Subject: A self-driving floor cleaner for our range

Hello,

We make walk-behind sweepers and scrubbers and sell them from a catalogue to schools, supermarkets and cleaning firms. Our customers can no longer staff the night shift, so we want a floor cleaning robot: one machine that sweeps, vacuums, scrubs and dust-mops hard floors by itself. We expect to sell 1,500 a year. It is a middle-priced product: cost matters, but so does a long working life.

It works indoors among shelves, late customers, glass doors and stair heads. It must pass a 700 mm gap, be no longer than 720 mm for the cleaners' cupboards, and park under a 620 mm bench. Dry, it may weigh 80 kg. One pass should clean a strip at least 480 mm wide. It carries 22 L of clean water and 15 L of waste, drives at 1 m/s and climbs 8 degree ramps fully laden. A charge should last 4.5 hours of scrubbing and take four hours. Staff can fill and empty the water during the shift.

If it touches anyone, if the stop button is pressed or if the drive loses power, it must stop from full speed within 0.4 m on level floor. It must also hold itself on the ramp. The button is the 22 mm type to IEC 60947-5-1 that we use everywhere.

Our charging dock exists already. Its two sprung fingers are 136 mm apart and 181 mm above the floor, and stand 35 mm out from its face. It sends an infrared beacon.

Whatever wears out in scrubbing, drying and mopping must be changed by a cleaner without tools.

We are a sheet-metal and assembly shop. We have no welding bay, and moulds are cut outside, so each one has to earn its place at this volume.

Regards,
Product manager, cleaning machines

## Design

## What the ramp and the shift ask for

Dry mass is about 70 kg. With 37 L of water the robot weighs 107 kg.

- **Ramp:** 107 × 9.81 × sin 8° = 146 N. On 165 mm wheels that is 12 N m, or 6.0 N m a wheel. Rolling drag, taken as 2 % of the weight, adds about 0.9 N m a wheel.
- **Speed:** 1 m/s is 116 rpm.
- **Energy:** 4.5 h at a mean of 280 W is 1,260 Wh. A 25.6 V, 50 Ah battery holds 1,280 Wh.

## Four tools under 720 mm

From the front come the sweeping head, two scrub discs, a squeegee and the mop. The drive wheels stand beside the discs, near the middle, so the robot turns almost on the spot. Two casters trail at the tail.

| Choice | Alternative | Why it loses |
|---|---|---|
| 190 mm discs between the tyres | Two 240 mm discs ahead of the wheels, for the full 480 mm | Head 140 + discs 195 (tucked against the tyres) + tyres 165 + squeegee 55 (now too wide to stand between them) + mop 67 + caster swing 96 = 718 mm, before covers and gaps |
| Hub motors | 52 mm geared motors on the axle line | They hang down to 82.5 − 26 = 56.5 mm; the raised deck's top is at 59 mm |
| One lift per tool | One common lift | Dry mopping needs the wet tools up |
| One blower with a diverter | A second 250 W blower | 1,280 / (280 + 250) = 2.4 h |
| Bolted sheet frame | Welded tube | No welding bay |

## Keeping each tool on the floor

The lift actuators lock themselves and only pull, so a lowered tool floats.

- **Head:** it hangs on 68 mm parallel links and stands on two gauge wheels, with new tufts pressed in by 2 mm. Two further holes set it 1.5 and 3 mm lower as the tufts wear. The 440 mm roller throws coarse litter overhead into the front box. Finer dirt goes under a lip 4.5 mm off the floor, where 20 L/s through 4.5 × 435 mm makes 10 m/s.
- **Squeegee:** at 396 mm it reaches 6 mm past the discs on each side. It swings 15 degrees each way, and a small castor sets how far the blades fold.
- **Mop:** the 540 mm cloth covers what the other tools leave at the sides.

## Wheels that climb, and stop without power

| Axis | Needs | Has |
|---|---|---|
| Each wheel | 6.0 N m, or 6.9 with rolling drag, 116 rpm | 5.5 N m rated, 8 for 2 minutes, 16 peak, 200 rpm |
| Roller | about 0.5 N m, estimated | 0.54 N m (60 W motor, 3:1 belt), too close for an estimate: measure the drag before ordering |
| Each disc | 47 N × 0.5 × 75 mm = 1.8 N m | 3 N m |
| Deck lift | two springs of 52 N + 49 N weight = 153 N | 200 N |
| Squeegee lift | 104 N × 146/115 + about 20 N for weight = 152 N | 200 N |
| Head and mop lifts | about 40 N and 10 N of weight | 200 N each |

Each hub motor has a 10 N m spring-applied brake. Together they give 20 / 0.0825 = 242 N, which stops 107 kg from 1 m/s in 0.22 m.

Each wheel sits on a sprung arm. The spring's 253 N, at 144 mm against the wheel's 80 mm, holds the arm on its stop up to 455 N. The wheel stands 46 mm outboard of the arm, so at 525 N the worst pivot bush carries about 1.5 kN, or 14 MPa. A sprung nose wheel, 3 mm clear of the floor, catches the robot in a hard stop.

## Water above, electrics below

Two tanks stand side by side on a shelf 270 mm up, over a drip tray that drains to the floor. The blower draws on the waste tank, and the diverter joins that tank to the squeegee or to the head. A float shuts the blower's pipe if the level sensor fails. The battery lies low behind the axle.

Both circuit boards sit in a lidded box. Their leads leave over raised sills, and those to the tools have slack for the stroke. The hub motors' leads come out through their axles. Suction pipes are 32 mm; the suction and dust hoses stretch with their tools.

The stop button opens the contactor that feeds wheels, tools and blower, and drops the wheel driver's enable input. The brakes then close even if the motors are generating. The computer stays on.

A lidar looks out of a slot round the front. Glass can fool it, so six ultrasonic sensors help; a depth camera sees what stands above or below the lidar's plane. Four drop sensors watch for stairs ahead and at the sides. Two more sit in the rear cover, as the robot could otherwise back down a stair; they look at the floor 0.44 m behind the tail, which leaves room to stop.

## Pieces, materials and moulds

| Pieces | Material | Process | What it asks of the shape |
|---|---|---|---|
| Covers, panels, doors; apron | ABS; PC-ABS | injection moulding | 2.5 to 3 mm walls, 0.6° draft, pockets that widen along the pull |
| Chassis, hood, links | steel S235, 2 to 4 mm | laser and bend, powder coat | pressed-in nuts give 2 mm sheet its threads |
| Deck plate, mop carrier, blade straps | stainless 304 | laser; bent or rolled | flat blanks |
| Tanks | HDPE | rotational moulding | 5 mm walls, large radii, beads; 1 % size scatter taken up by foam pads and rubber buffers |
| Squeegee body, blade holder | PA6-GF30 | injection moulding | ribs instead of solid sections |
| Blower housing, drip tray, wheel guards | PP | injection moulding | 2 to 4.5 mm walls |
| Wheel arms | aluminium 6061-T6 | milling | one 28 mm thick profile |
| Pins, roller shaft | stainless 303 | turning | bar stock |
| Blades, pads | rubber, foam | die cutting | flat strips |

Motors, actuators, battery, blower, pump, valves, casters and sensors are bought.

## Building it and keeping it running

1. Spines, casters and wheel units go on the base plate.
2. Boards, blower and side plates follow while everything lies open.
3. The nose is fitted, then the tools, each with its actuator already pinned to it.
4. Shelf, front shell and tanks go in.
5. The battery slides in from behind, then the covers close.

For service, a 22 mm high disc pulls off its magnetic hub and slides out under the head, raised 24 mm off the floor. The squeegee's blades leave as a 34 mm high cassette, held by magnets, under the 36 mm skirt. The cloth peels off. The roller's half shells do need a hex key.

## Check against the brief

| Target | Verdict |
|---|---|
| 700 mm gap | Met: 580 mm wide, and under 640 with the longer roller and side safety edges |
| 720 mm long, 620 mm high | Met: 651 and 561 mm, or about 660 and 606 with the tail's safety edge and taller tanks |
| 80 kg dry | Met: about 70 kg |
| 480 mm strip | Mop met, 540 mm; sweeping (440) and scrubbing (382, less a 6 mm gap between the discs) missed, so scrubbing tracks must overlap; the roller must grow by 40 mm, as a 620 mm robot still passes the gap, and needs a stronger motor, as 0.5 × 480 / 440 = 0.55 N m exceeds 0.54; discs 98 mm wider in all between the tyres would make the robot 678 mm wide, too tight for the gap, so may it exceed 720 mm in length for them, or will the buyer accept 382 mm? |
| 22 L clean, 15 L waste | Clean just missed, about 21.7 L; waste missed in use: the tank holds about 15.1 L, but its sensor ends work at about 11.9 L; taller tanks and covers, with sensor and float raised alike, must use about 45 of the 59 mm left under the bench (3.1 L over about 0.07 m²) |
| 1 m/s | Met: 116 of 200 rpm |
| 8° ramp, laden | Torque met for climbs of up to 2 minutes: 6.0 N m, or 6.9 with rolling drag, exceeds the 5.5 N m rating, so the hub motors are ordered to give 8 N m for 2 minutes, which is 120 m of ramp at 1 m/s; at the ramp's foot the raised head's frame clears by only about 1 mm, which tyre squash can use up, and its roller's tufts drag, so the head must lift higher, then be tested |
| 4.5 h scrubbing | To be tested: 4.57 h at 280 W, with no reserve; full blower and disc power would shorten it: the blower alone can take 250 W of the 280, while discs (96 W at 1.8 N m each), computer (25 W) and held-off brakes (24 W) leave 135 W for it, wheels, pump, lamps and sensors, so the controller slows it to keep the mean at 280 W, and drying at that speed must be tested; a battery for full power would miss the 4 h charge, as 395 W for 4.5 h is 69 Ah, or 4.6 h at 15 A |
| 4 h charge | To be tested: 50 Ah at 15 A is 3.3 h, plus the taper, if the buyer's dock gives 15 A |
| Stop in 0.4 m, hold on ramp | Stop not shown yet: braking takes 0.22 m, which leaves 0.18 s for sensing, contactor and brakes, whose times must be added up; hold met by calculation, 12 of 20 N m; wet grip to be tested |
| Stop at a touch | Met on the safety edge round the front; missed above it, along the rest of the sides and at the tail, which feel no touch, so safety edges must also follow whatever stands out furthest there, clear of lidar, camera, sonars and drop sensors; a hand that reaches in between them is still to be tested |
| Stop button | Fit met: 22.3 mm panel hole; the order must still name IEC 60947-5-1 |
| Stairs and glass | To be tested: drop sensors see the floor about 0.44 m ahead and behind, against 0.22 m plus reaction; sonar must be tried on glass |
| Dock | Met: contacts at 136 and 181 mm, about 25 mm behind the bumper, which the 35 mm fingers reach with 10 mm to spare; infrared receiver fitted |
| Tool-free wear parts | Met for discs and cloth; the blade cassette comes out by hand, and its bolts come without locking patches, with which new blades would take a hex key, so their knurled nuts turn by hand; their hold in use must be tested |
| Water during the shift | Met: 110 mm filler under the lid, motorised drain at the tail |
| Long working life | Not shown: lives of motors, pump and bushes must be worked out; 4.57 h falls below 4.5 h once the battery has lost 2 %, so it must be larger, within the 4 h charge |
| 1,500 a year, middle price | Not costed: each of some 30 injection moulds must be weighed against a bent or bought part |

Four further limits are the buyer's to judge. At the pump's full 0.5 L/min, 11.9 L of waste is reached in about 24 minutes if all of it is picked up, and 15 L in 30. The litter box has only about 0.5 L of room. With no edge brush, a strip of about 65 to 75 mm along walls is not swept. The robot cannot vacuum dust while it scrubs.

The UV-C lamp under the tail can harm eyes and skin: its stray light must be measured and screened before release.

The model that follows still lacks the further safety edges, the longer roller with its motor, the taller tanks and covers, the higher head lift, the larger battery, and any wider discs. To do next:

1. Place the safety edges, add up the stopping times, and measure and screen the UV-C lamp's stray light: no release without these.
2. Settle roller and its motor, head lift, battery and the tank height, and test drying with the slowed blower, also before release.
3. Ask the buyer about the scrubbing width, the dock's current and the four limits, and weigh each mould's cost, before moulds are cut.
4. Test the hold of the cassette's bolts, and work out the lives of motors, pump and bushes.

design.py (build123d, millimetres) builds the pieces and their assembly, and ends with product, the parts list, where each made piece names the folder of its shop programs. Its other words: bodies: what moves as one, the first standing still; joins: how the copies of a body hold; joints: a tree, each at 0 in the pose drawn; stops: copies that meet at the end of a range; loops: pins that close a linkage; couples: gears, screws, belts and cables; rolls: how it runs on the floor; springs: their two ends; cables: drawn only; order: each copy with the way it comes from, and how far; show: about six seconds of the product at work; along: threaded on before the wire is fixed; carries: the load of its use; yearly: how many are made in a year; spec: the ratings, loads, sizes and flows of such a product; drives: what moves each axis. Part 1 of 6:

FILE: design.py
"""Commercial floor cleaning robot: sweeps, vacuums, scrubs and dust-mops.

It drives toward -y, and +x is its own left. The origin lies on the floor between the wheels.
Covers and other large single pieces are built about the robot's origin, the rest about their own.
"""
from functools import cache
from math import asin, atan2, cos, degrees, hypot, radians, sin, sqrt, tan

from build123d import *


SIDES = (1, -1)  # left, right
X, Y, Z = Vector(1, 0, 0), Vector(0, 1, 0), Vector(0, 0, 1)
AXES = {"X": X, "Y": Y, "Z": Z}
CLEAR = {3: 3.4, 4: 4.5, 5: 5.5, 6: 6.6}  # clearance holes of metric screws
BUTTON_HOLE = 22.3  # the panel hole of IEC 60947-5-1 for 22 mm buttons


# ---------------------------------------------------------------- plain solids and outlines
def box(x0, x1, y0, y1, z0, z1):
    return Solid.make_box(abs(x1 - x0), abs(y1 - y0), abs(z1 - z0), Plane((min(x0, x1), min(y0, y1), min(z0, z1))))


def rod(d, at, along, length):
    return Solid.make_cylinder(d / 2, length, Plane(Vector(at), z_dir=along))


def cone(d, at, along, length, draft):
    """A rod that widens along its length by the draft angle, or narrows if that is negative."""
    return Solid.make_cone(d / 2, d / 2 + length * tan(radians(draft)), length, Plane(Vector(at), z_dir=along))


def outline(corners):
    """A closed wire through (u, v) or (u, v, corner radius)."""
    points, turns = [Vector(c[0], c[1]) for c in corners], []
    for k, (p, c) in enumerate(zip(points, corners)):
        if len(c) < 3 or not c[2]:
            turns.append((p, None, p))
            continue
        a, b = (points[k - 1] - p).normalized(), (points[(k + 1) % len(points)] - p).normalized()
        half = radians(a.get_angle(b)) / 2
        run = c[2] / tan(half)
        turns.append((p + a * run, p + (a + b).normalized() * (c[2] / sin(half) - c[2]), p + b * run))
    edges = []
    for (start, middle, end), (following, _, _) in zip(turns, turns[1:] + turns[:1]):
        if middle is not None:
            edges.append(Edge.make_three_point_arc(start, middle, end))
        if (following - end).length > 1e-6:
            edges.append(Edge.make_line(end, following))
    return Wire(edges)


def oblong(w, h, r=0, u=0, v=0):
    return [(u + a * w / 2, v + b * h / 2, r) for a, b in ((-1, -1), (1, -1), (1, 1), (-1, 1))]


def both_sides(half):
    """A symmetric outline from the corners of its half with u > 0."""
    return [*half, *((-c[0], *c[1:]) for c in half[::-1] if c[0])]


def sketch(axis, at, shape):
    """An outline across an axis, facing along it. It lies in (y, z) for X, in (x, z) for Y and in (x, y) for Z."""
    plane = {"X": Plane.YZ.offset(at), "Y": Plane.XZ.offset(-at), "Z": Plane.XY.offset(at)}[axis]
    face = Face(plane * (shape if isinstance(shape, Wire) else outline(shape)))
    return face if face.normal_at().dot(AXES[axis]) > 0 else -face


def prism(shape, axis, start, end):
    return Solid.extrude(sketch(axis, start, shape), AXES[axis] * (end - start))


def folded(path, t):
    """The section of sheet t thick that is bent along a centre line, with inside radii of t."""
    points, left, right = [Vector(*p) for p in path], [], []
    for k, p in enumerate(points):
        a, b = ((points[min(max(i, 1), len(points) - 1)] - points[min(max(i, 1), len(points) - 1) - 1]).normalized() for i in (k, k + 1))
        side, turn = Z.cross(a + b) * (t / 2 / (1 + a.dot(b))), a.cross(b).Z
        inner, outer = (t, 2 * t) if abs(turn) > 1e-6 else (0, 0)
        left.append(((p + side).X, (p + side).Y, inner if turn > 0 else outer))
        right.append(((p - side).X, (p - side).Y, outer if turn > 0 else inner))
    return right + left[::-1]


def bend(corner, toward, t):
    """The section of a right-angled bend, from its outer corner and the quadrant in which its legs run."""
    (u, v), (a, b) = corner, toward
    return [(u, v, 2 * t), (u + 2 * a * t, v), (u + 2 * a * t, v + b * t), (u + a * t, v + b * t, t), (u + a * t, v + 2 * b * t), (u, v + 2 * b * t)]


def drill(d, spots, along, depth=None):
    """Holes in the piece that is being built: blind from each spot, or through the wall at it."""
    add([rod(d, at, along, depth) if depth else rod(d, Vector(at) - along * 4.5, along, 9) for at in spots], mode=Mode.SUBTRACT)


def at_height(z, spots):
    return [(spot[0], spot[1], z) for spot in spots]


def left_and_right(spots):
    return [(s * spot[0], *spot[1:]) for s in SIDES for spot in spots]


def round_about(centre, radius, count, start=0):
    return [(centre[0] + radius * cos(radians(a)), centre[1] + radius * sin(radians(a))) for a in (start + 360 * k / count for k in range(count))]


def hexagon(across):
    return round_about((0, 0), across / sqrt(3), 6)


def blend(*sections):
    """A ruled solid through (plane, corners) sections."""
    return Solid.make_loft([plane * outline(corners) for plane, corners in sections], ruled=True)


def half_section(profile):
    """The sketch of a round piece, from (radius, z) corners."""
    return Face(Plane.XZ * outline(profile))


def turned(profile):
    return Solid.revolve(half_section(profile), 360, Axis.Z)


def mirrored(shape):
    return shape.mirror(Plane.YZ)


def pair(*shapes):
    """Features of the left side, with their twins on the right."""
    return [*shapes, *map(mirrored, shapes)]


def facing(at, yaw=0, tilt=0):
    """A plane that looks forward, turned toward +x by yaw and upward by tilt; v points up."""
    way = Vector(sin(radians(yaw)), -cos(radians(yaw)))
    return Plane(at, x_dir=Z.cross(way), z_dir=way * cos(radians(tilt)) + Z * sin(radians(tilt)))


def put(at, along=Z, x_dir=None):
    """A place whose own z points along the given way."""
    return Plane(Vector(at), x_dir=x_dir, z_dir=along).location


def carved(adds, cuts=(), then=()):
    """Features added, features cut away, and features that stand in what was cut."""
    with BuildPart() as part:
        for feature in adds:
            add(feature)
        if cuts:
            add(list(cuts), mode=Mode.SUBTRACT)
        for feature in then:
            add(feature)
    return part.part


def rim_of(form, axis, end=-1):
    """The edges round a form's last face along an axis, or round its first."""
    return form.faces().sort_by(axis)[end].outer_wire().edges()


def rooted(features, radius):
    """Cuts cups or bosses out of the core's form that is being built, and rounds their roots."""
    for feature in features:
        add(feature, mode=Mode.SUBTRACT)
        fillet(edges(Select.NEW).sort_by(SortBy.LENGTH)[-1], radius)


def moulding(outside, inside):
    """A moulded piece is what lies between the cavity's form and the core's."""
    with BuildPart() as part:
        add(outside)
        add(inside, mode=Mode.SUBTRACT)
    return part.part


# ---------------------------------------------------------------- the skin
WALL = 3
GAP = 0.5  # half the gap between two panels
DRAFT = 0.6
SKIRT_Z, APRON_Z, SLOT_Z, SLOT_TOP, CREASE_Z, STRIP_Z, RIM_Z = 36, 92, 216, 257, 428, 492, 506
SEAM_Y = 72  # the widest line, where the front shell meets the rear cover
APRON_SEAM_Y, LID_SEAM_Y = -110, 125
LEAN = 0.02  # the sides close in by this share toward both ends, for draft
REAR_FULLNESS = 5.2
# rows: z, front y, half width, fullness of the front, rear y
BODY_ROWS = [(30, -282, 269, 3.5, 323), (130, -279, 266, 3.25, 324), (230, -271, 263, 3, 325), (330, -257, 260, 2.77, 323), (CREASE_Z, -238, 258, 2.53, 319)]
BROW_ROWS = [BODY_ROWS[-1], (454, -244, 257.7, 2.48, 316.6), (480, -257, 257.4, 2.43, 314.3), (RIM_Z, -277, 257, 2.38, 312)]
WHITE, WHITE_EDGE = 10, 3.8  # the white covers stand proud of the black ones; a bevel leads down to their edge
# The white covers' edge and the crease of their bevel, from the nose to the rear corner: (x, y, z) of each.
BEVEL = [
    ((0, -280, 162), (0, -288, 141)), ((85, -277, 162), (88, -284, 141)), ((150, -260, 165), (155, -267, 143)),
    ((200, -222, 171), (207, -228, 149)), ((226, -186, 177), (234, -189, 156)), ((241, -151, 184), (251, -147, 165)),
    ((249, -123, 193), (260, -112, 177)), ((252, -105, 207), (263, -88, 197)), ((254, -93, 227), (264, -73, 222)),
    ((254, -83, 256), (264, -63, 250)), ((254, -70, 297), (264, -50, 291)), ((254, -56, 340), (264, -36, 333)),
    ((254, -42, 378), (264, -23, 369)), ((255, -24, 406), (265, -8, 393)), ((257, 0, 427), (266, 12, 410)),
    ((260, 30, 441), (267, 37, 421)), ((261, 74, 453), (268, 78, 433)), ((260, 127, 463), (267, 130, 443)),
    ((258, 176, 470), (265, 176, 449)), ((256, 206, 465), (263, 198, 445)), ((253, 230, 446), (261, 214, 433)),
    ((249, 247, 418), (258, 228, 410)), ((243, 264, 370), (255, 244, 365)), ((238, 277, 310), (252, 257, 307)),
    ((237, 283, 240), (252, 263, 239)), ((238, 285, 170), (254, 265, 170)), ((240, 285, 100), (256, 265, 100)),
    ((241, 285, 25), (257, 265, 25)),
]
APRON_BEVEL, SIDE_BEVEL = slice(0, 10), slice(3, None)
# The apron's rim in plan, from the nose back, and how much of its flare stands out at each height.
APRON_RIM = [(0, -314), (70, -312), (135, -305), (192, -294), (236, -277), (261, -252), (273, -212), (281, -163), (285, -110), (287, -45), (288, 45)]
FLARE = [(138, -0.2), (134, 0.08), (128, 0.4), (120, 0.7), (112, 0.91), (105, 1)]
WHEEL_ARCH = [(-66, APRON_Z, 26), (-32, SKIRT_Z, 16)]
EDGE_STRIP_Z, EDGE_STRIP_D, EDGE_STRIP_END = 100, 9, -119
DOOR = [(-60, 157), (-81, 165), (-86, 179), (-79, 198), (-66, 226), (-46, 279), (-28, 332), (-13, 371), (7, 397), (36, 412), (86, 425), (147, 434), (180, 436), (204, 428), (221, 403), (231, 358), (233, 297), (224, 243), (203, 201), (166, 173), (122, 160), (70, 157), (3, 157)]
DOOR_WALL = 2.5
LID_EDGE, DOME_HEIGHT, DOME_Y, DOME_FULLNESS = 9, 46, 40, 2.4
DOME_RINGS = (1, 0.92, 0.8, 0.65, 0.48, 0.3, 0.1)


def row_at(z):
    """Front y, half width, fullness and rear y at any height."""
    rows = BODY_ROWS if z <= CREASE_Z else BROW_ROWS
    weights = [1.0] * len(rows)
    for k, row in enumerate(rows):
        for other in rows:
            weights[k] *= 1 if other is row else (z - other[0]) / (row[0] - other[0])
    return [sum(w * row[i] for w, row in zip(weights, rows)) for i in (1, 2, 3, 4)]


def ring_point(z, bearing, out=0):
    """The skin at a bearing: 0 at the nose, 90 at the left seam, 180 at the tail; out moves it outward."""
    front, half, fullness, rear = row_at(z)
    u, v = sin(radians(bearing)), cos(radians(bearing))
    power, reach = (fullness, SEAM_Y - front) if v > 0 else (REAR_FULLNESS, rear - SEAM_Y)
    size = (abs(u) ** power + abs(v) ** power) ** (-1 / power)
    return Vector((half + out) * size * u * (1 - LEAN * size * abs(v)), SEAM_Y - (reach + out) * size * v, z)


def find_on_ring(z, out, short, low=0, high=180):
    """The point of a ring up to which the condition holds."""
    for _ in range(30):
        middle = (low + high) / 2
        low, high = (middle, high) if short(ring_point(z, middle, out)) else (low, middle)
    return ring_point(z, low, out)


def on_skin(x, y, z, out=0):
    """The point of the skin in the direction of (x, y) from the body's middle."""
    return find_on_ring(z, out, lambda p: atan2(p.X, SEAM_Y - p.Y) < atan2(x, SEAM_Y - y))


def front_y(x, z, out=0):
    return find_on_ring(z, out, lambda p: p.X < abs(x), high=90).Y


def rear_y(x, z, out=0):
    return find_on_ring(z, out, lambda p: p.X > abs(x), low=90).Y


def side_x(y, z, out=0):
    return find_on_ring(z, out, lambda p: p.Y < y).X


def curve(points, closed=False, ends=None):
    return Edge.make_spline(points, tangents=ends, periodic=closed, parameters=list(range(len(points) + closed)), scale=False)


def half_ring(z, out, end, past=0):
    """The front (end = -1) or rear (1) half of a section, closed along the seam or past it."""
    steps = 20 if end < 0 else 28
    bearings = [(-90 if end < 0 else 90) + 180 * k / steps for k in range(steps + 1)]
    points = [ring_point(z, b, out) for b in bearings]
    ways = [(ring_point(z, bearings[0] + 0.1, out) - points[0]) * (1800 / steps), (points[-1] - ring_point(z, bearings[-1] - 0.1, out)) * (1800 / steps)]
    back = [points[-1], points[-1] - Y * end * past, points[0] - Y * end * past, points[0]] if past else [points[-1], points[0]]
    return Wire([curve(points, ends=ways), *(Edge.make_line(a, b) for a, b in zip(back, back[1:]))])


def half_skin(heights, out, end, past=0):
    return Solid.make_loft([half_ring(z, out, end, past) for z in heights])


def steps_between(low, high, count):
    return [low + (high - low) * k / count for k in range(count + 1)]


@cache
def white_skin(out, first, last, top):
    """The smooth white skin between two bearings, closed through the body."""
    sections = []
    for z in steps_between(SKIRT_Z - 8, top, 4):
        low = min(z, CREASE_Z)
        points = [ring_point(low, b, out) for b in steps_between(first, last, round((last - first) / 8))]
        points = [Vector(p.X, p.Y, z) for p in points]
        sections.append(Wire([curve(points), Edge.make_line(points[-1], points[0])]))
    return Solid.make_loft(sections)


def apron_skin(out):
    return white_skin(out, -76, 76, 225)


def side_skin(out):
    return white_skin(out, 42, 146, 480)


def bevel_points(k):
    edge, crease = BEVEL[k]
    return on_skin(*edge[:2], min(edge[2], CREASE_Z), WHITE_EDGE) + Z * max(edge[2] - CREASE_Z, 0), on_skin(*crease[:2], min(crease[2], CREASE_Z), WHITE) + Z * max(crease[2] - CREASE_Z, 0)


def bevel_cutter(span, inward=0, both=False):
    """What the bevel takes off the white skin."""
    sections = []
    for k in range(len(BEVEL))[span]:
        edge, crease = bevel_points(k)
        near = [on_skin(edge.X + step, edge.Y + step * (1 if edge.Y < SEAM_Y else -1), min(edge.Z, CREASE_Z)) for step in (-2, 2)]
        normal = (near[1] - near[0]).cross(Z).normalized() * (1 if edge.Y < SEAM_Y else -1) if k else -Y
        a, b = edge + (edge - crease) * 0.4 - normal * inward, crease + (crease - edge) * 0.45 - normal * inward
        sections.append([a, b, b + normal * 12, a + normal * 22])
    if both:
        sections = [[Vector(-p.X, p.Y, p.Z) for p in section] for section in sections[:0:-1]] + sections
    return Solid.make_loft([Wire.make_polygon(section) for section in sections])


@cache
def white_edge(lap=0):
    """The white covers seen from the side, as far as their edge, less the black covers' lap beneath it."""
    points = [edge + (crease - edge) * (lap / 21) for edge, crease in map(bevel_points, range(len(BEVEL)))]
    points = [Vector(-330, points[0].Z - 1), Vector(-300, points[0].Z - 0.4), *(Vector(p.Y, p.Z) for p in points[1:])]
    back = [points[-1], Vector(-330, points[-1].Y), points[0]]
    return Wire([Edge.make_spline(points), *(Edge.make_line(a, b) for a, b in zip(back, back[1:]))])


def flare_ring(z, share, inward=0):
    points = []
    for x, y in APRON_RIM:
        root = on_skin(x, y, FLARE[0][0], WHITE)
        away = Vector(x - root.X, y - root.Y)
        points.append(Vector(root.X, root.Y, z) + away * share - away.normalized() * inward)
    points = [Vector(-p.X, p.Y, z) for p in points[:0:-1]] + points
    return Wire([curve(points), Edge.make_line(points[-1], points[0])])


@cache
def flare(inward=0):
    """The apron's flare, which runs on over the wheel arch."""
    drop = 0.8 * inward
    shoulder = Solid.make_loft([flare_ring(z - drop * (1 - 0.6 * max(share, 0) ** 3), share, inward * (0.75 + 0.25 * max(share, 0) ** 3)) for z, share in FLARE])
    foot = FLARE[-1][0] - 0.4 * drop
    return shoulder.fuse(Solid.extrude(Face(flare_ring(foot, 1, inward)), Z * (SKIRT_Z - 10 - foot)))


def grown(corners, by):
    """An anticlockwise outline moved outward."""
    points, result = [Vector(c[0], c[1]) for c in corners], []
    for k, (p, c) in enumerate(zip(points, corners)):
        a, b = (p - points[k - 1]).normalized().cross(Z), (points[(k + 1) % len(points)] - p).normalized().cross(Z)
        q = p + (a + b) * (by / (1 + a.dot(b)))
        result.append((q.X, q.Y, max(c[2] + by * (1 if a.cross(b).Z > 0 else -1), 0.3)) if len(c) > 2 and c[2] else (q.X, q.Y))
    return result


def door_outline(by=0):
    return Wire([Edge.make_spline([Vector(*p) for p in grown(DOOR[::-1], by)], periodic=True)])


def funnel(mouth, floor, wall=0, pull=None):
    """A pocket from a (plane, corners) mouth down to its floor, or with wall, the cup that lines it."""
    if not wall:
        return blend(mouth, floor)
    return blend(*((Plane(plane.origin - pull * 0.8 * wall * depth, plane.x_dir, plane.z_dir), grown(corners, 0.85 * wall)) for depth, (plane, corners) in ((0.5, mouth), (1.2, floor))))


# Screw bosses for 4.2 mm thread-forming screws
BOSS_D, BOSS_PILOT = 8, 3.2


def boss(at, along, length):
    return cone(BOSS_D, at, along, length + 12, DRAFT)


def boss_core(at, along, length):
    return cone(BOSS_PILOT + 0.2, Vector(at) - along, along, min(length + 1, 37), -0.5)


def screw_cup(at, along, length, d=10, wall=0):
    """A well for a screw's head; at lies on the frame, under the well's floor."""
    return cone(d + 2 * wall, Vector(at) + along * (0 if wall else WALL), along, length, 1)


# ---------------------------------------------------------------- front shell
SHELF_NOSE_Y, BRIDGE_Y = -222, -205  # front faces of the steel that the shell is screwed to
SHELL_GATE_Z, BAND_GATE_Z = SLOT_TOP + 3, 161
SHELL_SCREWS = [(s * x, y, z) for s in SIDES for x, y, z in ((100, SHELF_NOSE_Y, 292), (95, BRIDGE_Y, 466))]
STRIP_END_Y, TAIL_END_Y, STRIP_WALL = -168, 230, {-1: 3.2, 1: 2.8}
STRIP_GATES = {-1: (0, front_y(0, STRIP_Z, -6.5), STRIP_Z), 1: (0, rear_y(0, RIM_Z, -6.5), RIM_Z - 0.3)}  # on a tab behind each strip, clear of the covers
CAMERA_MOUTH = (facing((0, -253, 461), tilt=-20), oblong(126, 48, 21))
CAMERA_FLOOR = (facing((0, -238, 466), tilt=-28), oblong(78, 20, 9))
CAMERA_WINDOW = oblong(72, 13, 6, v=466)
SONAR_D, SONAR_BORE = 20, 16
SONAR_AHEAD, SONAR_ASIDE = (171, -197, 348), (192, -180, 320)  # the sensors' seats
SLOT_WALL = [(42, -192), (249, -102)]  # the slot's back wall in plan, from the lidar's niche outward
NICHE_Y = -176


def slot_height(y, top):
    """Floor and ceiling of the lidar slot close in toward the back, for draft."""
    run = (y + 275) * tan(radians(DRAFT))
    return SLOT_TOP - run if top else SLOT_Z + run


def slab(z_at, up, y0=-340, y1=SEAM_Y + 10):
    """All that lies above or below a sloping plane."""
    return prism([(y0, z_at(y0)), (y1, z_at(y1)), (y1, 600 if up else 0), (y0, 600 if up else 0)], "X", -320, 320)


def slot_plan(back=0, niche=True):
    (x0, y0), (x1, y1) = SLOT_WALL
    run = (y1 - y0) / (x1 - x0)
    return grown(both_sides([(310, -340), (310, y0 + (310 - x0) * run), *([(x0, y0, 3.5), (x0 - 1, NICHE_Y, 6)] if niche else [(x0, y0)])]), back)


def sonar_pocket_ahead(wall=0):
    x, y, z = SONAR_AHEAD
    return funnel((facing((x - 10, y - 40, z)), oblong(SONAR_D + 23, SONAR_D + 1, 10.3)), (facing((x - 6, y, z)), oblong(SONAR_D + 12, SONAR_D, 9.8)), wall, -Y)


def sonar_pocket_aside(wall=0, reach=42):
    x, y, z = SONAR_ASIDE
    return funnel((facing((x + reach, y + 7 + reach / 10, z), 90), oblong(SONAR_D + 14 + reach / 4, SONAR_D + reach / 40, 9.8 + reach / 80)), (facing((x, y + 7, z), 90), oblong(SONAR_D + 14, SONAR_D, 9.8)), wall, X)


def sonar_slides(reach=42):
    """The sideways pockets and their bores, which side cores form."""
    return pair(sonar_pocket_aside(0, reach).fuse(rod(SONAR_BORE, Vector(SONAR_ASIDE) + X, -X, 4.5)))


def light_notch(end_y, way, by=0):
    """The notch for a light strip in the top edge of a black cover; way points to the strip's middle."""
    far = end_y + way * 150
    return prism([(far, STRIP_Z + by - 0.6), (end_y + way * (6 + by), STRIP_Z + by, 8), (end_y - way * (4 - by), RIM_Z + 8), (far, RIM_Z + 8)], "X", -300, 300)


def gate_land(z):
    """A sliver off the nose's foremost edge leaves a flat on which the sprue is cut"""
    return box(-90, 90, -300, front_y(0, z + 3), z - 20, z + 10)


def front_skin(low, out=0, past=0, above=0):
    body = half_skin(steps_between(low, CREASE_Z, 3), out, -1, past)
    brow = [half_ring(z, out * (1 + 0.25 * k / 3), -1, past) for k, z in enumerate(steps_between(CREASE_Z, RIM_Z + above, 3))]
    return body.fuse(Solid.make_loft(brow))


@cache
def front_shell_forms():
    aside_x, aside_y, aside_z = SONAR_ASIDE
    with BuildPart() as outside:
        add(front_skin(SLOT_TOP - 10))
        add([slab(lambda y: slot_height(y, True), False), gate_land(SHELL_GATE_Z)], mode=Mode.SUBTRACT)
        add([funnel(CAMERA_MOUTH, CAMERA_FLOOR), *pair(sonar_pocket_ahead()), light_notch(STRIP_END_Y, -1)], mode=Mode.SUBTRACT)
        add([prism(CAMERA_WINDOW, "Y", -250, -226), *pair(rod(SONAR_BORE, Vector(SONAR_AHEAD) - Y, Y, 5))], mode=Mode.SUBTRACT)
    with BuildPart() as inside:
        add(front_skin(SLOT_TOP - 12, -WALL, 4, 2))
        add(slab(lambda y: slot_height(y, True) + WALL, False) & prism(slot_plan(WALL), "Z", 200, 300), mode=Mode.SUBTRACT)  # the slot's ceiling
        fillet(inside.edges().filter_by_position(Axis.Z, SLOT_TOP, SLOT_TOP + 2 * WALL).sort_by(SortBy.LENGTH)[-1], WALL / 2)
        rooted([funnel(CAMERA_MOUTH, CAMERA_FLOOR, WALL, -Y), *pair(sonar_pocket_ahead(WALL), sonar_pocket_aside(WALL))], WALL / 2)
        add(pair(prism([(aside_x - 2.7, aside_z - 12.4), (aside_x + 14, aside_z - 12.7), (aside_x + 14, aside_z + 12.7), (aside_x - 2.7, aside_z + 12.4)], "Y", aside_y - 28, aside_y + 1)), mode=Mode.SUBTRACT)
        rooted([boss(at, -Y, at[1] - front_y(at[0], at[2])) for at in SHELL_SCREWS], WALL / 4)
        add([boss_core(at, -Y, at[1] - front_y(at[0], at[2], -5)) for at in SHELL_SCREWS])
        add(prism(white_edge(4), "X", -300, 300))
    return outside.part, inside.part


def make_front_shell():
    return carved([moulding(*front_shell_forms())], sonar_slides())


@cache
def light_strip_forms(end):
    """A diffuser that is bonded into the notch."""
    notch = light_notch(STRIP_END_Y if end < 0 else TAIL_END_Y, end, 0.08)
    outside, inside = half_skin(steps_between(STRIP_Z - 3, RIM_Z, 2), 0, end), half_skin(steps_between(STRIP_Z - 5, RIM_Z + 2, 2), -STRIP_WALL[end], end, 4)
    x, y, z = STRIP_GATES[end]
    tab = drafted(oblong(8, 10, 3, x, y + end * 2), z + end, z - end * 2.2, 3)
    if end < 0:  # the brow leans out, so its core draws upward
        return outside & notch, carved([inside], [tab])
    return outside, carved([inside, box(-290, 290, SEAM_Y - 2, 340, STRIP_Z - 4, RIM_Z + 1) - notch], [tab])


def make_light_strip():
    return moulding(*light_strip_forms(-1))


def make_tail_strip():
    return moulding(*light_strip_forms(1))


# ---------------------------------------------------------------- lower front: band, slot floor and perforated back wall
BULKHEAD_Y = -245  # front face of the nose bulkhead
BAND_SCREWS = [(s * 34, BULKHEAD_Y, 176) for s in SIDES]
CONTACT_X, CONTACT_Z, CONTACT_SEAT_Y, CONTACT_TIP_Y = 68, 181, -270, -294
CONTACT_W, CONTACT_H, CONTACT_PITCH = 30, 10, 20
TERMINALS = left_and_right([(CONTACT_X, CONTACT_SEAT_Y, CONTACT_Z)])  # a brass post in each contact carries its lead, clear of the plastic
LIDAR_Y, LIDAR_W = -234, 50
LIDAR_OPENING = both_sides([(LIDAR_W / 2 + 1.5, LIDAR_Y - LIDAR_W / 2 - 1.5, 8), (LIDAR_W / 2 + 3, NICHE_Y + 8)])
GRILLE_X, GRILLE_Z, GRILLE_PITCH, GRILLE_SLOT = 96, 237, 4.4, 2.2
GRILLE_ODD, GRILLE_EVEN = [(0, 9), (11.5, 5.5), (20, 3), (26.5, 2.4)], [(6.5, 8), (16.5, 4.5), (23.5, 2.6)]  # middle and length of each slot
DROP_MOUTH = (facing((121, -280, 164), 17, 13), [(-42, -23, 9), (42, -23, 9), (17, 21, 9), (-17, 21, 9)])
DROP_FLOOR = (facing((118, -261, 173), 17, -18), oblong(23, 21, 1.5))
DROP_HOOD = [(76, 140), (163, 140), (136, 186.5, 12), (101, 186.5, 12)]
LEAD_HOLE = (14, 9)  # the sensor's own socket, a 4-way JST PH, stands in it


SLOT_COVE = 5  # blends the slot's floor into its back wall


def slot_room(wall=0):
    floor, (x0, y0) = slab(lambda y: slot_height(y, False) - wall, False), SLOT_WALL[0]
    with BuildPart() as room:
        add(prism(slot_plan(wall, False), "Z", 200, 270))
        add(floor, mode=Mode.SUBTRACT)
        fillet([edge for edge in room.edges() if edge.center().Z < SLOT_Z + 3 and edge.center().Y > y0 - 1], SLOT_COVE + wall)
        add((prism(slot_plan(wall), "Z", 200, 270) & prism(both_sides([(x0 + 6 + wall, y0 - 12), (x0 + 3 + wall, NICHE_Y + 10)]), "Z", 200, 270)) - floor)
    return room.part


def grille_slots():
    """The speakers' slots; the pins that form them end flush with the wall's back."""
    slots = []
    for row in range(-3, 4):
        pattern = (GRILLE_ODD if row == 0 else GRILLE_ODD[:3]) if row in (-3, 0, 3) else GRILLE_EVEN if abs(row) == 1 else [(6, 6.5), (14.5, 4), (21.5, 2.4)]
        for middle, length in sorted({(s * m, l) for m, l in pattern for s in SIDES}):
            y = SLOT_WALL[0][1] + (GRILLE_X + middle - SLOT_WALL[0][0]) * (SLOT_WALL[1][1] - SLOT_WALL[0][1]) / (SLOT_WALL[1][0] - SLOT_WALL[0][0])
            slots.append(prism(oblong(length, GRILLE_SLOT, GRILLE_SLOT / 2, GRILLE_X + middle, GRILLE_Z + row * GRILLE_PITCH), "Y", y - 5, y + 7))
    return pair(*(Compound(slots) & prism(slot_plan(WALL), "Z", 200, 270)).solids())


def contact_pocket(wall=0):
    size = (CONTACT_W + 0.6 + 2 * wall, CONTACT_H + 0.6 + 2 * wall)
    return blend((facing((CONTACT_X, CONTACT_SEAT_Y - 14, CONTACT_Z)), oblong(size[0] + 0.4, size[1] + 0.4, 0.3 + wall)), (facing((CONTACT_X, CONTACT_SEAT_Y + wall, CONTACT_Z)), oblong(*size, 0.3 + wall)))


CONTACT_SCREWS = [(s * CONTACT_X + k * CONTACT_PITCH / 2, CONTACT_SEAT_Y + 2.5, CONTACT_Z) for s in SIDES for k in SIDES]


@cache
def lower_front_forms():
    heights = steps_between(150, SLOT_TOP + 3, 2)
    with BuildPart() as outside:
        add(half_skin(heights, 0, -1))
        add([slab(lambda y: slot_height(y, True) - 0.3, True), slot_room(), gate_land(BAND_GATE_Z)], mode=Mode.SUBTRACT)
        add(pair(contact_pocket()) + grille_slots(), mode=Mode.SUBTRACT)
        add([*(rod(CLEAR[3], Vector(at) + Y, -Y, 5) for at in CONTACT_SCREWS), *(rod(9, Vector(at) - Y, Y, 5) for at in TERMINALS)], mode=Mode.SUBTRACT)
    with BuildPart() as inside:
        add(half_skin(steps_between(146, SLOT_TOP + 6, 2), -WALL, -1, 4))
        add(slot_room(WALL), mode=Mode.SUBTRACT)
        fillet(inside.edges().filter_by_position(Axis.Z, SLOT_Z - 2 * WALL, SLOT_Z).sort_by(SortBy.LENGTH)[-1], WALL / 2)
        add(pair(contact_pocket(2.5)), mode=Mode.SUBTRACT)
        add([boss(at, -Y, at[1] - front_y(at[0], at[2])) for at in BAND_SCREWS], mode=Mode.SUBTRACT)
        add([boss_core(at, -Y, at[1] - front_y(at[0], at[2], -4)) for at in BAND_SCREWS])
        add(prism(LIDAR_OPENING, "Z", 205, SLOT_Z + 2))
        add(prism(white_edge(4), "X", -300, 300))
        add(pair(prism(grown(DROP_HOOD, GAP), "Y", -300, -240)))
    return outside.part, inside.part


def make_lower_front():
    return moulding(*lower_front_forms())


# ---------------------------------------------------------------- apron
APRON_SCREWS = [(s * x, BULKHEAD_Y, z) for s in SIDES for x, z in ((62, 146), (170, 134))]
DOCK_MOUTH = (facing((0, -316, 120)), oblong(94, 23, 11))
DOCK_FLOOR = (facing((0, -291, 117.5)), oblong(80, 14, 6.5))


EDGE_LEAD_X = 60  # the safety edge's plug goes through the rim here
BASE_NOSE = [(150, -276, 20), (215, -232, 20), (243, -188, 20)]  # the base plate's front edge
RIB_Z, GUSSET_Z = 120, 125


def lead_hole(at, pull, size=LEAD_HOLE):
    return blend(*((Plane(Vector(at) + pull * depth, x_dir=Z.cross(pull), z_dir=pull), grown(oblong(*size, 2), depth / 50)) for depth in (-8, 5)))


def apron_ribs():
    """A level rib hands a knock on to the base plate's edge, and a gusset under each boss a foot on the ledge"""
    (x0, y0, _), (x1, y1, _), (x2, y2, _) = BASE_NOSE
    plan = [(56, -320), (300, -320), (300, y2), (x2 + 0.8, y2), (x1 + 0.8, y1 - 0.6), (x0 + 0.3, y0 - 0.6), (57, y0 - 0.6)]
    section = lambda y, t: [(y, RIB_Z + k * t / 2) for k in (-1, 1)]
    level = prism([*section(y2, 1.2), *section(-320, 3.6)[::-1]], "X", 0, 300) & prism(plan, "Z", 100, 140)
    gussets = [blend(*((Plane.XZ.offset(-y), oblong(t, z - GUSSET_Z + t, 0, x, (z + GUSSET_Z + 1.6) / 2)) for y, t in ((BULKHEAD_Y - 5, 1.6), (-320, 3)))) for x, _, z in APRON_SCREWS]
    return [*pair(level), *gussets]


@cache
def apron_forms():
    with BuildPart() as outside:
        add(apron_skin(WHITE))
        add(bevel_cutter(APRON_BEVEL, both=True), mode=Mode.SUBTRACT)
        add(prism(white_edge(), "X", -300, 300), mode=Mode.INTERSECT)
        add(flare())
        add([hood & apron_skin(WHITE_EDGE + 1.2) for hood in pair(prism(DROP_HOOD, "Y", -300, APRON_SEAM_Y + 5))])
        add(prism([(-340, APRON_Z + 1.5), (APRON_SEAM_Y - GAP, APRON_Z - 0.5), (APRON_SEAM_Y - GAP, 300), (-340, 300)], "X", -320, 320), mode=Mode.INTERSECT)
        fillet(outside.edges().filter_by_position(Axis.Z, FLARE[1][0], FLARE[0][0]).sort_by(SortBy.LENGTH)[-1], WALL / 2)
        add([funnel(DOCK_MOUTH, DOCK_FLOOR), *pair(funnel(DROP_MOUTH, DROP_FLOOR))], mode=Mode.SUBTRACT)
        add([lead_hole(DOCK_FLOOR[0].origin, -Y), *pair(lead_hole(DROP_FLOOR[0].origin, -Y)), lead_hole((EDGE_LEAD_X, -312, EDGE_STRIP_Z), -Y, (7.5, 5.5))], mode=Mode.SUBTRACT)
    with BuildPart() as inside:
        add(apron_skin(WHITE - WALL))
        add(bevel_cutter(APRON_BEVEL, WALL, True), mode=Mode.SUBTRACT)
        add(prism(white_edge(-3), "X", -300, 300), mode=Mode.INTERSECT)
        add(flare(WALL))
        add([hood & apron_skin(WHITE_EDGE - 2.2) for hood in pair(blend(*((Plane.XZ.offset(-y), grown(DROP_HOOD, by)) for y, by in ((-300, 0.5), (APRON_SEAM_Y + 8, 13)))))])
        rooted([funnel(DOCK_MOUTH, DOCK_FLOOR, WALL, -Y)], WALL / 2)
        add(pair(funnel(DROP_MOUTH, DROP_FLOOR, WALL, -Y)), mode=Mode.SUBTRACT)
        add([boss(at, -Y, at[1] - front_y(at[0], at[2], WHITE)) for at in APRON_SCREWS], mode=Mode.SUBTRACT)
        add(apron_ribs(), mode=Mode.SUBTRACT)
        fillet(inside.edges().filter_by_position(Axis.Z, RIB_Z - 2, RIB_Z + 2).sort_by(SortBy.LENGTH)[-4:], WALL / 4)  # the level ribs' roots
        add([boss_core(at, -Y, at[1] - front_y(at[0], at[2], WHITE - 3)) for at in APRON_SCREWS])
    return outside.part, inside.part


def make_apron():
    return moulding(*apron_forms())


def make_edge_strip():
    """A half-round safety edge along the apron's rim, with round ends."""
    rim = flare_ring(EDGE_STRIP_Z, 1, -0.05).edges().filter_by(GeomType.BSPLINE)[0]
    start = min(steps_between(0, 0.5, 500), key=lambda t: abs((rim @ t).Y - EDGE_STRIP_END))
    sections = []
    for t, size in [(start, 0.25), (start + 0.002, 0.8), *((t, 1) for t in steps_between(start + 0.005, 0.995 - start, 44)), (0.998 - start, 0.8), (1 - start, 0.25)]:
        out, r = (rim % t).cross(Z), size * EDGE_STRIP_D / 2
        sections.append(Wire([Edge.make_three_point_arc(rim @ t - Z * r, rim @ t + out * r, rim @ t + Z * r), Edge.make_line(rim @ t + Z * r, rim @ t - Z * r)]))
    return carved([Solid.make_loft(sections[:3], True), Solid.make_loft(sections[2:-2]), Solid.make_loft(sections[-3:], True)])


# ---------------------------------------------------------------- side panels and their doors
SIDE_X = 228  # outer face of the steel side plates
PANEL_PART_X = 215
PANEL_OUTLINE = [(APRON_SEAM_Y + GAP, APRON_Z), *WHEEL_ARCH, (320, SKIRT_Z), (320, 500), (APRON_SEAM_Y + GAP, 500)]
PANEL_TOP_SCREW = (SIDE_X, 121, 448)
PANEL_SCREWS = [(SIDE_X, y, z) for y, z in ((14, 368), (205, 385), (160, 205), (-27, 285))]  # behind the door
PANEL_WINDOW = [(-92, 150), (40, 150), (40, 176), (135, 180, 15), (142, 232, 15), (208, 250, 15), (208, 362, 12), (180, 366, 12), (180, 412, 15), (40, 392, 15), (36, 348, 12), (-8, 335, 12), (-12, 236, 8), (-66, 236)]
DOOR_MAGNETS = [(SIDE_X, y, z) for y, z in ((62, 372), (185, 300), (126, 212))]
MAGNET_D, MAGNET_H = 10, 3
DOOR_MOUTH = (facing((272, -26, 190), 85, 2), [(-66, -29, 13), (64, -29, 13), (22, 30, 40), (-30, 36, 12)])
DOOR_FLOOR = (facing((253, -38, 204), 85, -22), oblong(23, 21, 1.5))


def arch_blend(inward=0):
    """Where the flare dies away behind the wheel arch."""
    return blend(*((Plane.YZ.offset(x - inward), [(-170, 15), (low, 15), (high, top, 45), (-170, top)]) for x, low, high, top in ((250, 112, 28, 144), (300, -50, -111, 119))))


def side_form(inward=0):
    with BuildPart() as form:
        add(side_skin(WHITE - inward))
        add(bevel_cutter(SIDE_BEVEL, inward), mode=Mode.SUBTRACT)
        add(prism(white_edge(-inward), "X", PANEL_PART_X - inward, 320), mode=Mode.INTERSECT)
        add(flare(inward) & arch_blend(inward))
    return form.part


@cache
def side_panel_forms():
    with BuildPart() as outside:
        add(side_form())
        add(prism(PANEL_OUTLINE, "X", PANEL_PART_X, 320), mode=Mode.INTERSECT)
        add(prism(door_outline(GAP), "X", 240, 300) - side_skin(WHITE - DOOR_WALL - 0.2), mode=Mode.SUBTRACT)
        add(prism(PANEL_WINDOW, "X", 240, 300) & prism(door_outline(-1), "X", 235, 305), mode=Mode.SUBTRACT)
        add([screw_cup(PANEL_TOP_SCREW, X, 45, 7.6), *(screw_cup(at, X, 50) for at in PANEL_SCREWS)], mode=Mode.SUBTRACT)
        add([rod(CLEAR[4], Vector(at) - X, X, 5) for at in (PANEL_TOP_SCREW, *PANEL_SCREWS)], mode=Mode.SUBTRACT)
    with BuildPart() as inside:
        add(side_form(WALL))
        add(prism(door_outline(GAP + 2.5), "X", 240, 300) - side_skin(WHITE - DOOR_WALL - 0.2 - WALL), mode=Mode.SUBTRACT)
        add([screw_cup(PANEL_TOP_SCREW, X, 50, 7.6, 2), *(screw_cup(at, X, 55, wall=2) for at in PANEL_SCREWS)], mode=Mode.SUBTRACT)
    return outside.part, inside.part


@cache
def make_left_side_panel():
    return moulding(*side_panel_forms())


def make_right_side_panel():
    return carved([mirrored(make_left_side_panel())])


@cache
def side_door_forms():
    with BuildPart() as outside:
        add(side_skin(WHITE) & prism(door_outline(-GAP), "X", PANEL_PART_X, 300))
        add([funnel(DOOR_MOUTH, DOOR_FLOOR), lead_hole(DOOR_FLOOR[0].origin, X)], mode=Mode.SUBTRACT)
    with BuildPart() as inside:
        add(side_skin(WHITE - DOOR_WALL))
        rooted([funnel(DOOR_MOUTH, DOOR_FLOOR, DOOR_WALL, X)], DOOR_WALL / 2)
        rooted([cone(MAGNET_D + 3.4, Vector(at) + X * 0.3, X, 55, DRAFT) for at in DOOR_MAGNETS], DOOR_WALL / 4)
        add([rod(MAGNET_D + 0.1, Vector(at) - X, X, MAGNET_H + 1) for at in DOOR_MAGNETS])
        add([cone(MAGNET_D - 1, at, X, side_x(*at[1:], WHITE - 3.5) - SIDE_X, -DRAFT) for at in DOOR_MAGNETS])
    return outside.part, inside.part


@cache
def make_left_side_door():
    return moulding(*side_door_forms())


def make_right_side_door():
    return carved([mirrored(make_left_side_door())])


# ---------------------------------------------------------------- rear cover
REAR_FRAME_Y = 290  # rear face of the steel that it is screwed to
REAR_SCREWS = [(s * x, REAR_FRAME_Y, z) for s in SIDES for x, z in ((186, 150), (150, 260), (130, 474))]
REAR_HOLE_D = 5  # the screws stand far apart, so their holes leave room for the cover's shrinkage
REAR_SONARS = [(s * 95, 360) for s in SIDES]
TAIL_MOUTH = (facing((170, 326, 305), 180), oblong(30, 40, 5, 0, -9))
TAIL_FLOOR = (facing((170, 305, 305), 180, -33), oblong(23, 21, 1.5))  # its drop sensor looks at the floor 0.44 m behind the tail
DRAIN_X, DRAIN_Z, SWITCH_X = -184, 235, -150
MAIN_SWITCH = (SWITCH_X, rear_y(SWITCH_X - 15, 430) - 0.8, 420)  # on a flat seat
DRAIN_SEAT, SEAT_T = Vector(DRAIN_X, rear_y(DRAIN_X - 19, DRAIN_Z) - 0.8, DRAIN_Z), 2  # and so is the grommet that seals the drain pipe
LAP_Z = 455.5  # its edge runs level behind the side panels, so that the mould draws
VENT_ROWS, VENT_COLUMNS = range(180, 236, 10), (-100, -50, 50, 100)


@cache
def rear_cover_forms():
    with BuildPart() as outside:
        add(half_skin(steps_between(SKIRT_Z, RIM_Z, 5), 0, 1))
        add([box(-300, 300, 0, SEAM_Y + 2 * GAP, 0, 600), light_notch(TAIL_END_Y, 1)], mode=Mode.SUBTRACT)
        add([screw_cup(at, Y, 40) for at in REAR_SCREWS], mode=Mode.SUBTRACT)
        add([rod(REAR_HOLE_D, Vector(at) - Y, Y, 5) for at in REAR_SCREWS], mode=Mode.SUBTRACT)
        add([rod(SONAR_BORE, (x, rear_y(x, z) - 4, z), Y, 12) for x, z in REAR_SONARS], mode=Mode.SUBTRACT)
        add(pair(funnel(TAIL_MOUTH, TAIL_FLOOR), lead_hole(TAIL_FLOOR[0].origin, Y)), mode=Mode.SUBTRACT)
        add([cone(36, DRAIN_SEAT, Y, 14, 10), rod(SHEET_WAY_D, DRAIN_SEAT + Y, -Y, 5)], mode=Mode.SUBTRACT)
        add([cone(29, MAIN_SWITCH, Y, 10, 20), rod(BUTTON_HOLE, Vector(MAIN_SWITCH) + Y, -Y, 5)], mode=Mode.SUBTRACT)
        add([blend(*((Plane.XZ.offset(-y), grown(oblong(40, 4, 2, x, z), by)) for y, by in ((318, -0.2), (330, 0.6)))) for x in VENT_COLUMNS for z in VENT_ROWS], mode=Mode.SUBTRACT)
    with BuildPart() as inside:
        add(half_skin(steps_between(SKIRT_Z - 2, RIM_Z + 2, 5), -WALL, 1, 4))
        add([cone(33, Vector(MAIN_SWITCH) - Y * WALL, Y, 12, 20), cone(40.5, DRAIN_SEAT - Y * SEAT_T, Y, 16, 10), *(screw_cup(at, Y, 45, wall=2) for at in REAR_SCREWS)], mode=Mode.SUBTRACT)
        add(pair(funnel(TAIL_MOUTH, TAIL_FLOOR, WALL, Y)), mode=Mode.SUBTRACT)
        add([prism(white_edge(4), "X", -300, 300) & box(-320, 320, 0, 330, 0, LAP_Z), box(-320, 320, 0, LID_SEAM_Y, 0, LAP_Z)])
    return outside.part, inside.part


def make_rear_cover():
    return moulding(*rear_cover_forms())


# ---------------------------------------------------------------- lid and top cover
HINGE_X, HINGE_Y, HINGE_Z = 92, LID_SEAM_Y + 28, 540
LID_PAD_Z = 541
LID_SCREWS = [(s * HINGE_X, y, LID_PAD_Z) for s in SIDES for y in (76, 96)]
TOP_SCREWS = [(s * x, y, RIM_Z) for s in SIDES for x, y in ((190, 165), (130, 272))]
SCREEN = Plane((25, 228, 535), x_dir=-X, z_dir=(0, sin(radians(13)), cos(radians(13))))
SCREEN_SIZE = (150, 88)
STOP_BUTTON = (-140, 232, 526)


def lid_ring(z, out, share, whole):
    bearings = steps_between(180, 540, 33)[:-1] if whole else steps_between(75, 285, 24)
    points = [Vector(p.X * share, DOME_Y + (p.Y - DOME_Y) * share, z) for p in (ring_point(RIM_Z, b, out) for b in bearings)]
    return Wire([curve(points, closed=True)] if whole else [curve(points), Edge.make_line(points[-1], points[0])])


def dome(inward=0, whole=True):
    """The domed top on its low rim: all of it, or the part behind the lid."""
    edge = RIM_Z + LID_EDGE - 0.8 * inward
    crown = Solid.make_loft([lid_ring(edge + (DOME_HEIGHT - 0.2 * inward) * (1 - share ** DOME_FULLNESS), -2 - inward, share, whole) for share in DOME_RINGS])
    return crown.fuse(Solid.make_loft([lid_ring(RIM_Z - inward, -0.85 * inward, 1, whole), lid_ring(edge, -2 - inward, 1, whole)]))


@cache
def lid_forms():
    with BuildPart() as inside:
        add(dome(WALL))
        add([boss(at, Z, 15) for at in LID_SCREWS], mode=Mode.SUBTRACT)
        add([boss_core(at, Z, 12.5) for at in LID_SCREWS])
        add(prism([(LID_SEAM_Y - 7, RIM_Z - 1), (LID_SEAM_Y, RIM_Z - 1), (LID_SEAM_Y, RIM_Z + 4), (LID_SEAM_Y - 6.5, RIM_Z + 4, 1)], "X", -300, 300))  # a notch at each rear corner of the rim
    return dome() & box(-300, 300, -300, LID_SEAM_Y - 1, 0, 600), inside.part


def make_lid():
    return moulding(*lid_forms())


@cache
def top_cover_forms():
    well = (Plane(SCREEN.origin + Z * 25, SCREEN.x_dir, SCREEN.z_dir), oblong(SCREEN_SIZE[0] + 8, SCREEN_SIZE[1] + 8, 7)), (SCREEN, oblong(SCREEN_SIZE[0] + 2, SCREEN_SIZE[1] + 2, 4))
    with BuildPart() as outside:
        add(dome(0, False) & box(-300, 300, LID_SEAM_Y + 1, 330, 0, 600))
        add([funnel(*well), cone(46, STOP_BUTTON, Z, 25, 10), *(screw_cup(at, Z, 40) for at in TOP_SCREWS)], mode=Mode.SUBTRACT)
        add([rod(BUTTON_HOLE, Vector(STOP_BUTTON) + Z, -Z, 5), rod(16, SCREEN.origin + Z * 3, -Z, 10), *(rod(CLEAR[4], Vector(at) - Z, Z, 5) for at in TOP_SCREWS)], mode=Mode.SUBTRACT)
    with BuildPart() as inside:
        add(dome(WALL, False))
        fillet(inside.edges().filter_by_position(Axis.Z, RIM_Z, RIM_Z + LID_EDGE).sort_by(SortBy.LENGTH)[-1], WALL / 2)
        rooted([funnel(*well, WALL, Z), cone(51, Vector(STOP_BUTTON) - Z * WALL, Z, 30, 10)], WALL / 2)
        rooted([screw_cup(at, Z, 45, wall=2) for at in TOP_SCREWS], WALL / 4)
    return outside.part, inside.part


def make_top_cover():
    return moulding(*top_cover_forms())


# ---------------------------------------------------------------- layout under the covers
BASE_Z, BASE_T = 118, 4
BASE_TOP = BASE_Z + BASE_T
SHEET, PLATE = 2, 3  # the two thicknesses of the brackets
SHELF_Z = 270
SHELF_TOP = SHELF_Z + SHEET
PAD = 4  # rubber pads under tanks and battery
SPINE_X, SPINE_Y = 20, (-167, 142)
ACTUATOR_D, ACTUATOR_SHUT, ACTUATOR_STROKE = 30, 140, 35  # pin to pin
LIFT_PIN_Z = 95  # lower pins with the tools raised, where each actuator stands at its inner end switch
LIFT_TOP_Z = LIFT_PIN_Z + ACTUATOR_SHUT

PIN_D, PIN_HOLE = 6, 6.2
HEAD_LIFT_Y, DECK_Y, SQUEEGEE_LIFT_Y, MOP_LIFT_Y = -153, -65, 22, 129
LIFT_YS = (HEAD_LIFT_Y, MOP_LIFT_Y, SQUEEGEE_LIFT_Y, DECK_Y)
WHEEL_D, WHEEL_W, WHEEL_X, AXLE_Y = 165, 46, 214, 4  # WHEEL_X: the inner face
AXLE_Z = WHEEL_D / 2
ARM_X, ARM_W, ARM_PIVOT, ARM_SPRING_Y = 191, 28, (-76, 97), 68
CASTER_X, CASTER_Y, CASTER_D, CASTER_TRAIL, CASTER_PITCH = 135, 266, 60, 18, 44
BEAM_W, BEAM_H, BEAM_HALF, BEAM_WALL, BEAM_R = 60, 35, 168, 4, 5
DISC_X, DISC_D, GEARMOTOR_D = 97, 190, 52
GUIDES = left_and_right([(152, DECK_Y)]), left_and_right([(248, 185)])  # of the deck, of the mop
GUIDE_D, GUIDE_PITCH = 12, 32
NOZZLES = left_and_right([(DISC_X, DECK_Y - 46)])
SQUEEGEE_HINGE, SQUEEGEE_SPRING_Y = (-95, 98), 51
NOSE_WHEEL_Y, NOSE_CASE_D = -121, 22
HOSE, HOSE_WAY_D = (-64, 86), 66  # the suction hose swings with the squeegee in this hole
BLOWER, EXHAUST_Y, EXHAUST_D, EXHAUST_BORE = (-140, 22), 112, 40, 30  # the hose is stretched by 7 % over the blower's outlet
DRAIN, DRAIN_FOOT_Z = (DRAIN_X, 122), 183
TRAY_DRAIN, TRAY_HOSE_D = (-100, 130), 28
DUST_PORT = (-68, -200)  # the dust hose leaves the head here
STRAINER = (110, -120)
PUMP, VALVE = (178, -150), (78, -152)
BATTERY_SIZE, BATTERY_Y, STRAP_Y = (330, 152, 120), 226, 236
BATTERY_Z = BASE_TOP + SHEET + PAD
BATTERY_TOP = BATTERY_Z + BATTERY_SIZE[2]
POWER_BOARD, POWER_SIZE = (122, 26), (150, 112)
CONTROL_BOARD, CONTROL_SIZE = (122, 114), (150, 56)
BOARD_Z, BOARD_T, BOARD_INSET = BASE_TOP + 12, 1.6, 5
COMPUTER, COMPUTER_SIZE = (120, 10), (115, 110, 42)
DRIVER, DRIVER_SIZE = (-120, -68), (150, 90, 31)
CONTACTOR_YZ, FUSE_YZ = (152, 229), (205, 190)
WASTE_SENSOR = (30, 450)  # (y, z) in the waste tank's outer wall, beside the float


def board_screws(centre, size):
    return [corner[:2] for corner in oblong(size[0] - 2 * BOARD_INSET, size[1] - 2 * BOARD_INSET, 0, *centre)]


SPINE_SCREWS = [(SPINE_X + 14, y) for y in (-150, -10, 128)]
FOOT_SCREWS = [(SIDE_X - 16, y) for y in (-107, 110, 222)]
NOSE_SCREWS = left_and_right([(120, -262)]) + [(0, -262)]
HANGER_SCREWS = [(226, -163), (226, -144)]
ARM_SCREWS = [corner[:2] for corner in oblong(15, 22, 0, ARM_X, ARM_PIVOT[0] + 4)]
NOSE_WHEEL_SCREWS = left_and_right([(17, NOSE_WHEEL_Y)])
YOKE_SCREWS = [(k, SQUEEGEE_HINGE[0]) for k in (-11, 11)]
BEAM_SCREWS = left_and_right([(60, CASTER_Y - 15), (135, CASTER_Y)])
GUIDE_SCREWS = [(x, y + k * GUIDE_PITCH / 2) for x, y in GUIDES[0] + GUIDES[1] for k in SIDES]
STRAP_SCREWS = left_and_right([(BATTERY_SIZE[0] / 2 + 17, STRAP_Y)])
BAR_SCREWS = left_and_right([(186, REAR_FRAME_Y, 185)])
GUARD_SCREWS = [(236, AXLE_Y + k * 96) for k in SIDES]
BOARD_BOX_SCREWS = [(135, -41), (178, -41), (186, 153)]
DIVERTER_SCREWS = [(HOSE[0], HOSE[1] + k * 42) for k in SIDES]
BLOWER_SCREWS = round_about(BLOWER, 26, 3, 60)
BLOWER_GATE_Y = -24  # from the blower's axis; a hole in the base plate takes the stub of its housing's gate
PUMP_SCREWS = [(PUMP[0] + k * 12, PUMP[1] - k * 25) for k in SIDES] + [(VALVE[0], VALVE[1] + k * 21) for k in SIDES]
BOARD_POSTS = board_screws(POWER_BOARD, POWER_SIZE) + board_screws(CONTROL_BOARD, CONTROL_SIZE)
COMPUTER_SCREWS = [corner[:2] for corner in oblong(75, 75, 0, *COMPUTER)]
DRIVER_SCREWS = [(DRIVER[0] + k * 69, DRIVER[1]) for k in SIDES]
WALL_SCREWS = {"shelf": [(y, SHELF_Z - 12) for y in (-55, 68, 180)], "bridge": [(-58, 456), (-58, 476)], "cross bar": [(180, 490), (222, 490)]}  # (y, z) in the side plates
SWITCHGEAR_SCREWS = [(y + k * 24, z) for y, z in (CONTACTOR_YZ, FUSE_YZ) for k in SIDES]
DRAIN_SCREWS = [(DRAIN[1] + k * 24, DRAIN_FOOT_Z) for k in SIDES]
CAMERA_SCREWS = [(s * 22.5, BRIDGE_Y + SHEET, 466) for s in SIDES]
LIDAR_SEAT_Z = 188
LIDAR_SCREWS = [(s * 17, LIDAR_Y + 8) for s in SIDES]
HINGE_SCREWS = left_and_right([(HINGE_X + k * 8, HINGE_Y + 24) for k in SIDES])
CASTER_SCREWS = [corner[:2] for s in SIDES for corner in oblong(CASTER_PITCH, CASTER_PITCH, 0, s * CASTER_X, CASTER_Y)]
LAMP_SCREWS = left_and_right([(72, CASTER_Y + 8)])
CLINCH = {4: 5.4, 5: 6.4}  # holes for self-clinching nuts, which give 2 mm sheet its threads
TANK_SPLIT, SPLIT_STOP_Y = -31, 165
TANK_STOPS = [(-76, -205), (76, -205), (TANK_SPLIT, -196), (TANK_SPLIT, SPLIT_STOP_Y)]  # in front of the tanks, and between them
TANK_BACKS = (44, 128)  # between these x the shelf is turned up behind each tank
LEAD_WAY_D, SHEET_WAY_D = 25, 30  # holes for grommets in the base plate and in 2 mm sheet
SPINE_WAYS = (-110, -38)
SPINE_WINDOW, WALL_WINDOW = (62, 90, 14, 74), (172, 42, 12, 30, 220)  # size, corner radius and middle; the boards and their lid come out through the left wall's
LEAD_WAYS = [(60, -96), (-88, -12), (184, 198), (-118, -150)]  # the leads of hub motors, lamp and roller motor come up here


# ---------------------------------------------------------------- chassis
def make_base_plate():
    tab_x, tab_y = (174, 198), REAR_FRAME_Y - 2 * BASE_T
    half = [*BASE_NOSE, (243, -82, 5), (WHEEL_X - 5, -82, 5), (WHEEL_X - 5, 90, 5), (265, 90, 5), (265, 214, 20), (236, 262, 20),
            (tab_x[1] + 6, tab_y - 6), (tab_x[1], tab_y - 6), (tab_x[1], tab_y), (tab_x[0], tab_y), (tab_x[0], tab_y - 6), (tab_x[0] - 6, tab_y - 6), (tab_x[0] - 6, 304, 8)]
    with BuildPart() as part:
        extrude(sketch("Z", BASE_Z, both_sides(half)), BASE_T)
        for x0, x1 in (tab_x, (-tab_x[1], -tab_x[0])):  # tabs for the rear cover and the battery bar
            extrude(sketch("X", x0, bend((REAR_FRAME_Y, BASE_Z), (-1, 1), BASE_T)), x1 - x0)
            extrude(sketch("Y", REAR_FRAME_Y - BASE_T, [(x0, BASE_Z + 2 * BASE_T), (x1, BASE_Z + 2 * BASE_T), (x1, 200, 6), (x0, 200, 6)]), BASE_T)
        extrude(sketch("Z", BASE_Z, oblong(46, 54, 20, DUST_PORT[0], DUST_PORT[1] + 3)), BASE_T, mode=Mode.SUBTRACT)
        for y in LIFT_YS:  # each actuator comes up through here, pinned to its tool
            extrude(sketch("Z", BASE_Z, oblong(2 * SPINE_X + 1, 15, 2, 0, y)), BASE_T, mode=Mode.SUBTRACT)
        for d, spots in ((ACTUATOR_D + 2, [(0, y) for y in LIFT_YS]), (GEARMOTOR_D + 6, left_and_right([(DISC_X, DECK_Y)])), (GUIDE_D + 2, GUIDES[0] + GUIDES[1]), (LEAD_WAY_D, NOZZLES + LEAD_WAYS), (HOSE_WAY_D, [HOSE]), (34, [BLOWER]),
                         (EXHAUST_D + 1, [(BLOWER[0], EXHAUST_Y)]), (TRAY_HOSE_D + 2, [TRAY_DRAIN]), (NOSE_CASE_D + 0.5, [(0, NOSE_WHEEL_Y)]), (CLEAR[4], NOSE_SCREWS), (CLEAR[5], left_and_right(ARM_SCREWS + SPINE_SCREWS + HANGER_SCREWS) + YOKE_SCREWS + BEAM_SCREWS),
                         (CLEAR[5], [(BLOWER[0], BLOWER[1] + BLOWER_GATE_Y)]),
                         (6, [*left_and_right([(ARM_X, ARM_SPRING_Y)]), (0, SQUEEGEE_SPRING_Y)]), (5, left_and_right(FOOT_SCREWS) + STRAP_SCREWS + NOSE_WHEEL_SCREWS), (4, GUIDE_SCREWS + BLOWER_SCREWS + PUMP_SCREWS + BOARD_BOX_SCREWS + left_and_right(GUARD_SCREWS)), (3, BOARD_POSTS)):
            drill(d, at_height(BASE_Z + 2, spots), Z)
        drill(4, [at for at in REAR_SCREWS if at[2] < 200] + BAR_SCREWS, Y)
    return part.part
